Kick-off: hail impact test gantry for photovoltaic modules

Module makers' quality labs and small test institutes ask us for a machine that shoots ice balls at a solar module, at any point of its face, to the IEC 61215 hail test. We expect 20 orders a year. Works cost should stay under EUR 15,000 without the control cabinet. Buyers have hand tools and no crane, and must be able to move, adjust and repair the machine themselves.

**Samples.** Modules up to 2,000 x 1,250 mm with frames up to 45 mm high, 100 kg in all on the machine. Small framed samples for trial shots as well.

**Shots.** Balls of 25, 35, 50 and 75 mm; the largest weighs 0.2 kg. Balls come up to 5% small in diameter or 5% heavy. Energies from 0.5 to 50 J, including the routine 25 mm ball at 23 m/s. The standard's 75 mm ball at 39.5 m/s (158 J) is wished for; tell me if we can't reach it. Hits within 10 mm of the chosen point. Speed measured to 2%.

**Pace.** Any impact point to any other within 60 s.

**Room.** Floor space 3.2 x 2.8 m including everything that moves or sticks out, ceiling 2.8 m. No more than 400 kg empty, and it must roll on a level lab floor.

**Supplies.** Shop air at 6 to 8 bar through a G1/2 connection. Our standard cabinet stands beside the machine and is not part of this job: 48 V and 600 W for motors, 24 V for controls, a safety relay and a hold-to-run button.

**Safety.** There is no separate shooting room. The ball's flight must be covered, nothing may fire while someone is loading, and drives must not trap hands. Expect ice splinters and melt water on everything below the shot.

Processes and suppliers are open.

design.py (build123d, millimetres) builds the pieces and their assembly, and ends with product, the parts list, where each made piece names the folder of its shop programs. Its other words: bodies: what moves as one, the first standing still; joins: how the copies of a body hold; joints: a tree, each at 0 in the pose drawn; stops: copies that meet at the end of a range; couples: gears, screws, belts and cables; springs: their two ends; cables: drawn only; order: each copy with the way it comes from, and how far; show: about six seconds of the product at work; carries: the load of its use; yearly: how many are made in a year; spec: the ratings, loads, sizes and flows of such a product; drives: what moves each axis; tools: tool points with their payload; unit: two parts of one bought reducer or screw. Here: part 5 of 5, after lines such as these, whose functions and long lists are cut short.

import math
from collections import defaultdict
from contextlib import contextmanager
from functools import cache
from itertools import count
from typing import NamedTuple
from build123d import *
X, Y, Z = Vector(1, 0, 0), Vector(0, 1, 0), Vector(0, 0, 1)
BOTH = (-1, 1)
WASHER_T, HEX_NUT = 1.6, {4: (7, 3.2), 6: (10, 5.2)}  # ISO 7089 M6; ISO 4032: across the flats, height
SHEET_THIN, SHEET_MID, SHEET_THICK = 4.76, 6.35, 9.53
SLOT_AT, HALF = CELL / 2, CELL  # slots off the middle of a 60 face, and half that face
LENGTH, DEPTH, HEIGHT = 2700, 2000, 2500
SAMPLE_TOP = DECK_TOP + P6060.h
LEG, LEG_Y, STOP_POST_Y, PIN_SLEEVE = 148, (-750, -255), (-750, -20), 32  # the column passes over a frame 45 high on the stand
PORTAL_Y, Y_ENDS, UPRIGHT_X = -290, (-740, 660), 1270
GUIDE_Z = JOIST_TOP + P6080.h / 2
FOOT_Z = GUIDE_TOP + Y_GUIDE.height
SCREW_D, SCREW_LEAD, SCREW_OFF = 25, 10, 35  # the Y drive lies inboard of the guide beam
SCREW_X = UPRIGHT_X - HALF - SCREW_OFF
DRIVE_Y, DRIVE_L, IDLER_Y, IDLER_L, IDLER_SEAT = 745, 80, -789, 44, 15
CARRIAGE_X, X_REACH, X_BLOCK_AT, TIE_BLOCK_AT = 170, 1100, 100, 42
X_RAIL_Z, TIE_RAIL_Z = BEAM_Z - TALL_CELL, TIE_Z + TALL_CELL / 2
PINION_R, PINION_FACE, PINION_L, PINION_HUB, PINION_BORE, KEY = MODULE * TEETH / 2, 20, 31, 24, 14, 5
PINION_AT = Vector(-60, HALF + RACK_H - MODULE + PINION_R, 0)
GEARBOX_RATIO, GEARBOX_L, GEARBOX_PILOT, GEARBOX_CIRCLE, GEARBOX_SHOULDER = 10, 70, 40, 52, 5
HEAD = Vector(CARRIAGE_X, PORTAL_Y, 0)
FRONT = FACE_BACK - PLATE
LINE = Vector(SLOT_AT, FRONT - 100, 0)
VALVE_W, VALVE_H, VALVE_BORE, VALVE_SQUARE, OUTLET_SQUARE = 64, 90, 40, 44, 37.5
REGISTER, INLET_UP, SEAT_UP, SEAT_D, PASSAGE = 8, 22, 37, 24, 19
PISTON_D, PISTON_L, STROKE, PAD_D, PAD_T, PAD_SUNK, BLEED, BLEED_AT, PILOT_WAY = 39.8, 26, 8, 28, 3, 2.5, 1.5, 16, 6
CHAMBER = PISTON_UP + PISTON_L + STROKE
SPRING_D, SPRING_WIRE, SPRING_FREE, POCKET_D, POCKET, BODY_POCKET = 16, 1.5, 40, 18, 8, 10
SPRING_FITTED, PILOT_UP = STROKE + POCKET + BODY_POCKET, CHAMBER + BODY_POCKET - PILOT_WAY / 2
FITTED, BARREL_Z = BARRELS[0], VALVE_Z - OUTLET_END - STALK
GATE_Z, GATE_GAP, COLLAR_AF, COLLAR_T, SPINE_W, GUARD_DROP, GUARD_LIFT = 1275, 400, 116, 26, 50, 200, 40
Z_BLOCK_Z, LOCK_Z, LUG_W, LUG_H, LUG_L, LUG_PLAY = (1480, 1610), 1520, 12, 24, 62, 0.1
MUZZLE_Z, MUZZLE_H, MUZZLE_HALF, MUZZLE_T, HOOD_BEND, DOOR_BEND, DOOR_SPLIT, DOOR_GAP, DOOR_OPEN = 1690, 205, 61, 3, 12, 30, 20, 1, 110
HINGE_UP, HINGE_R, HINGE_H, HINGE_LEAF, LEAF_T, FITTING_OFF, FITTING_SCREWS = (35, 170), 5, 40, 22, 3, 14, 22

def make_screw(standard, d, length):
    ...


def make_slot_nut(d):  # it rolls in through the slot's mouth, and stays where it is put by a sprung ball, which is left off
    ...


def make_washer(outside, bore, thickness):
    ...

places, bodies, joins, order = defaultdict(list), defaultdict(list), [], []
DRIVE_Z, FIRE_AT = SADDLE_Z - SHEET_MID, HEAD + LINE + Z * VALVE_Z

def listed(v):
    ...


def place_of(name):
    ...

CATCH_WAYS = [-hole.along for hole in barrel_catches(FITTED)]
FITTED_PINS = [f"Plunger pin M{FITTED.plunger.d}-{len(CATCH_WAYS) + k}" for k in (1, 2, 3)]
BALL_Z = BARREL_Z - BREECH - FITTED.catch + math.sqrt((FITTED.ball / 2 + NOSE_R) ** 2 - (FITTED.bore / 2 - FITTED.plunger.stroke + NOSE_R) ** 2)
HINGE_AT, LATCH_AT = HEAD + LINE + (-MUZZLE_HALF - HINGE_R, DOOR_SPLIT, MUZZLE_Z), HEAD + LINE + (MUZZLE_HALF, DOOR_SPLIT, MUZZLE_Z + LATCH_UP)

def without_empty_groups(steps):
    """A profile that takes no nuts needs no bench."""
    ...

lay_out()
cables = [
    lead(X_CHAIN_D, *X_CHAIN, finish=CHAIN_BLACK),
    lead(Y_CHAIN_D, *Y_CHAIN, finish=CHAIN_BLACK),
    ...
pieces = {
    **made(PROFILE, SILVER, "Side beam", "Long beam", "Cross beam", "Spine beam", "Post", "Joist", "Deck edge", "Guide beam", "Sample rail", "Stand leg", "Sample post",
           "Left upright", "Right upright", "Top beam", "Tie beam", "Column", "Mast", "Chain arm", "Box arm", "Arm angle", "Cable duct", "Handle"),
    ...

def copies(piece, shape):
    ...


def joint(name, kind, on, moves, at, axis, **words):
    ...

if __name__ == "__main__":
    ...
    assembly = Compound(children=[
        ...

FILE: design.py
        *copies("Screw M4x14", make_screw("ISO4762", 4, 14)),  # Screw M4x14
        *copies("Screw M4x16", make_screw("ISO4762", 4, 16)),  # Screw M4x16
        *copies("Screw M4x20, thread lock", make_screw("ISO4762", 4, 20)),  # Screw M4x20, thread lock
        *copies("Screw M4x45", make_screw("ISO4762", 4, 45)),  # Screw M4x45
        *copies("Screw M5x12, thread lock", make_screw("ISO4762", 5, 12)),  # Screw M5x12, thread lock
        *copies("Screw M5x16, thread lock", make_screw("ISO4762", 5, 16)),  # Screw M5x16, thread lock
        *copies("Screw M5x20", make_screw("ISO4762", 5, 20)),  # Screw M5x20
        *copies("Screw M6x12, thread lock", make_screw("ISO4762", 6, 12)),  # Screw M6x12, thread lock
        *copies("Screw M6x14", make_screw("ISO4762", 6, 14)),  # Screw M6x14
        *copies("Screw M6x16, thread lock", make_screw("ISO4762", 6, 16)),  # Screw M6x16, thread lock
        *copies("Screw M6x20", make_screw("ISO4762", 6, 20)),  # Screw M6x20
        *copies("Screw M6x25, thread lock", make_screw("ISO4762", 6, 25)),  # Screw M6x25, thread lock
        *copies("Screw M6x40", make_screw("ISO4762", 6, 40)),  # Screw M6x40
        *copies("Screw M6x45", make_screw("ISO4762", 6, 45)),  # Screw M6x45
        *copies("Screw M6x60", make_screw("ISO4762", 6, 60)),  # Screw M6x60
        *copies("Screw M8x16", make_screw("ISO4762", 8, 16)),  # Screw M8x16
        *copies("Screw M8x20", make_screw("ISO4762", 8, 20)),  # Screw M8x20
        *copies("Screw M8x30", make_screw("ISO4762", 8, 30)),  # Screw M8x30
        *copies("Screw M8x80", make_screw("ISO4762", 8, 80)),  # Screw M8x80
        *copies("Set screw M6x12", make_screw("ISO4026", 6, 12)),  # Set screw M6x12
        *copies("Set screw M8x25", make_screw("ISO4026", 8, 25)),  # Set screw M8x25
        *copies("Slot nut M4", make_slot_nut(4)),  # Slot nut M4
        *copies("Slot nut M5", make_slot_nut(5)),  # Slot nut M5
        *copies("Slot nut M6", make_slot_nut(6)),  # Slot nut M6
        *copies("Slot nut M8", make_slot_nut(8)),  # Slot nut M8
        *copies("Washer M6", make_washer(12, 6.4, WASHER_T)),  # Washer M6
    ])

FLIGHT = int(BALL_Z - FITTED.ball / 2 - SAMPLE_TOP - LEG - SHEET_THICK)
PINS_BACK = {f"catch {k}": FITTED.plunger.stroke for k in (1, 2, 3)}

product = {
    "name": "Photovoltaic hail impact test gantry robot",
    "yearly": 20,
    "pieces": pieces,
    "bodies": dict(bodies),
    "joins": joins,
    "joints": [
        joint("y", "slide", "frame", "portal", (0, PORTAL_Y, FOOT_Z), Y, range=[y - PORTAL_Y for y in Y_ENDS]),
        joint("x", "slide", "portal", "carriage", HEAD + (0, -HALF, X_RAIL_Z), X, range=[s * X_REACH - CARRIAGE_X for s in BOTH]),
        joint("guard height", "slide", "carriage", "guard", HEAD + (LINE.X, FRONT, LOCK_Z), Z, range=[-GUARD_DROP, GUARD_LIFT], after={"x": 600}, holds_by=["Lock lug-1", "Column-1"]),
        # the spring and the air behind the piston shut it; the pilot valve vents that air
        joint("fire", "slide", "carriage", "piston", FIRE_AT + Z * SEAT_UP, Z, range=[0, STROKE], holds_by="load"),
        joint("shot", "slide", "carriage", "ball", place_of("Ice ball-1").position, -Z, range=[0, FLIGHT], after=PINS_BACK, comes_out=True, holds_by=[FITTED_PINS[0], "Ice ball-1"]),
        # the ball pushes the plungers' pins back as it passes, and their own springs return them
        *[joint(name, "slide", "carriage", name, place_of(pin).position, way, range=[0, stroke], holds_by="load") for (name, stroke), pin, way in zip(PINS_BACK.items(), FITTED_PINS, CATCH_WAYS)],
        # the safety switch's magnet holds it shut
        joint("door", "hinge", "carriage", "door", HINGE_AT + Z * HINGE_UP[0], -Z, range=[0, DOOR_OPEN]),
        joint("y screw left", "hinge", "frame", "y screw left", (-SCREW_X, DRIVE_Y, GUIDE_Z), Y),
        joint("y screw right", "hinge", "frame", "y screw right", (SCREW_X, DRIVE_Y, GUIDE_Z), Y),
        joint("x pinion", "hinge", "carriage", "x pinion", HEAD + PINION_AT + Z * DRIVE_Z, Z),
        joint("x rotor", "hinge", "carriage", "x rotor", HEAD + PINION_AT + Z * (DRIVE_Z - GEARBOX_L), Z),
    ],
    "stops": [
        {"joint": "guard height", "at": -GUARD_DROP, "between": ["Z block-1", "Stop pad-3"]},
        {"joint": "guard height", "at": GUARD_LIFT, "between": ["Z block-2", "Stop pad-4"]},
        {"joint": "fire", "at": 0, "between": ["Valve pad-1", "Valve outlet-1"]},
        {"joint": "fire", "at": STROKE, "between": ["Firing piston-1", "Valve body-1"]},
        {"joint": "door", "at": 0, "between": ["Door magnet-1", "Door switch-1"]},
        {"joint": "door", "at": DOOR_OPEN, "between": ["Door hinge leaf-1", "Door hinge-1"]},
    ],
    "couples": [
        {"follows": "y screw left", "drive": "y", "ratio": -360 / SCREW_LEAD, "between": ["Ball screw-1", "Ball nut-1"], "unit": True},
        {"follows": "y screw right", "drive": "y", "ratio": -360 / SCREW_LEAD, "between": ["Ball screw-2", "Ball nut-2"], "unit": True},
        {"follows": "x pinion", "drive": "x", "ratio": -math.degrees(1 / PINION_R), "between": ["Pinion-1", "Rack-1"]},
        {"follows": "x rotor", "drive": "x pinion", "ratio": GEARBOX_RATIO, "between": ["X gearbox input-1", "X gearbox output-1"], "unit": True},
    ],
    "drives": [
        # both Y motors drive this axis, one on each screw, and the forces are those of the pair; only the right one is named
        {"joint": "y", "by": ["Y motor-2", "Y motor rotor-2"], "rated": 200, "peak": 200, "speed": 27},
        {"joint": "x", "by": ["X motor-1", "X motor rotor-1"], "rated": 150, "peak": 150, "speed": 45},
    ],
    # the payload is the 75 mm ball
    "tools": [{"on": "Barrel 25-1", "at": listed(HEAD + LINE + Z * (BARREL_Z - FITTED.length)), "payload_kg": 0.2}],
    "springs": [{"copy": "Piston spring-1", "from": ["piston", listed(FIRE_AT + Z * (CHAMBER + BODY_POCKET - SPRING_FITTED))], "to": ["carriage", listed(FIRE_AT + Z * (CHAMBER + BODY_POCKET))]}],
    "cables": cables,
    "order": without_empty_groups(order),
    "show": [
        {"move": {"guard height": GUARD_LIFT}, "seconds": 0.3},
        {"move": {"x": 850, "y": 800}, "seconds": 1.4},
        {"move": {"guard height": -GUARD_DROP}, "seconds": 0.6},
        {"move": {"guard height": GUARD_LIFT}, "seconds": 0.6},
        {"move": {"x": -540, "y": -200}, "seconds": 1.5},
        {"move": {"x": 0, "y": 0}, "seconds": 0.8},
        {"move": {"guard height": 0, "door": DOOR_OPEN}, "seconds": 0.5},
        {"move": {"door": 0}, "seconds": 0.4},
        {"move": {"fire": STROKE, **PINS_BACK}, "seconds": 0.1},
        {"move": {"shot": FLIGHT}, "seconds": 0.5},
        {"move": {"fire": 0, **dict.fromkeys(PINS_BACK, 0)}, "seconds": 0.2},
    ],
    "carries": [{"on": [f"Sample rail-{k}" for k in (1, 2, 3)], "newtons": 1000}],
    "spec": {"grams": 350000, "size": [LENGTH, DEPTH, HEIGHT], "volts": 48, "watts": 600, "mates": [["Air service unit-1", "G1/2"]],
             # the relief valve's setting
             "loads": [{"in": "Valve body-1", "bar": 9}],
             "flows": [{"of": "air", "bar": 8, "in": listed(FIRE_AT + (VALVE_W / 2 - 2, 0, INLET_UP)), "out": listed(HEAD + LINE + Z * BARREL_Z), "open": {"fire": STROKE}, "shut": {"fire": 0}, "bore": 7}]},
}
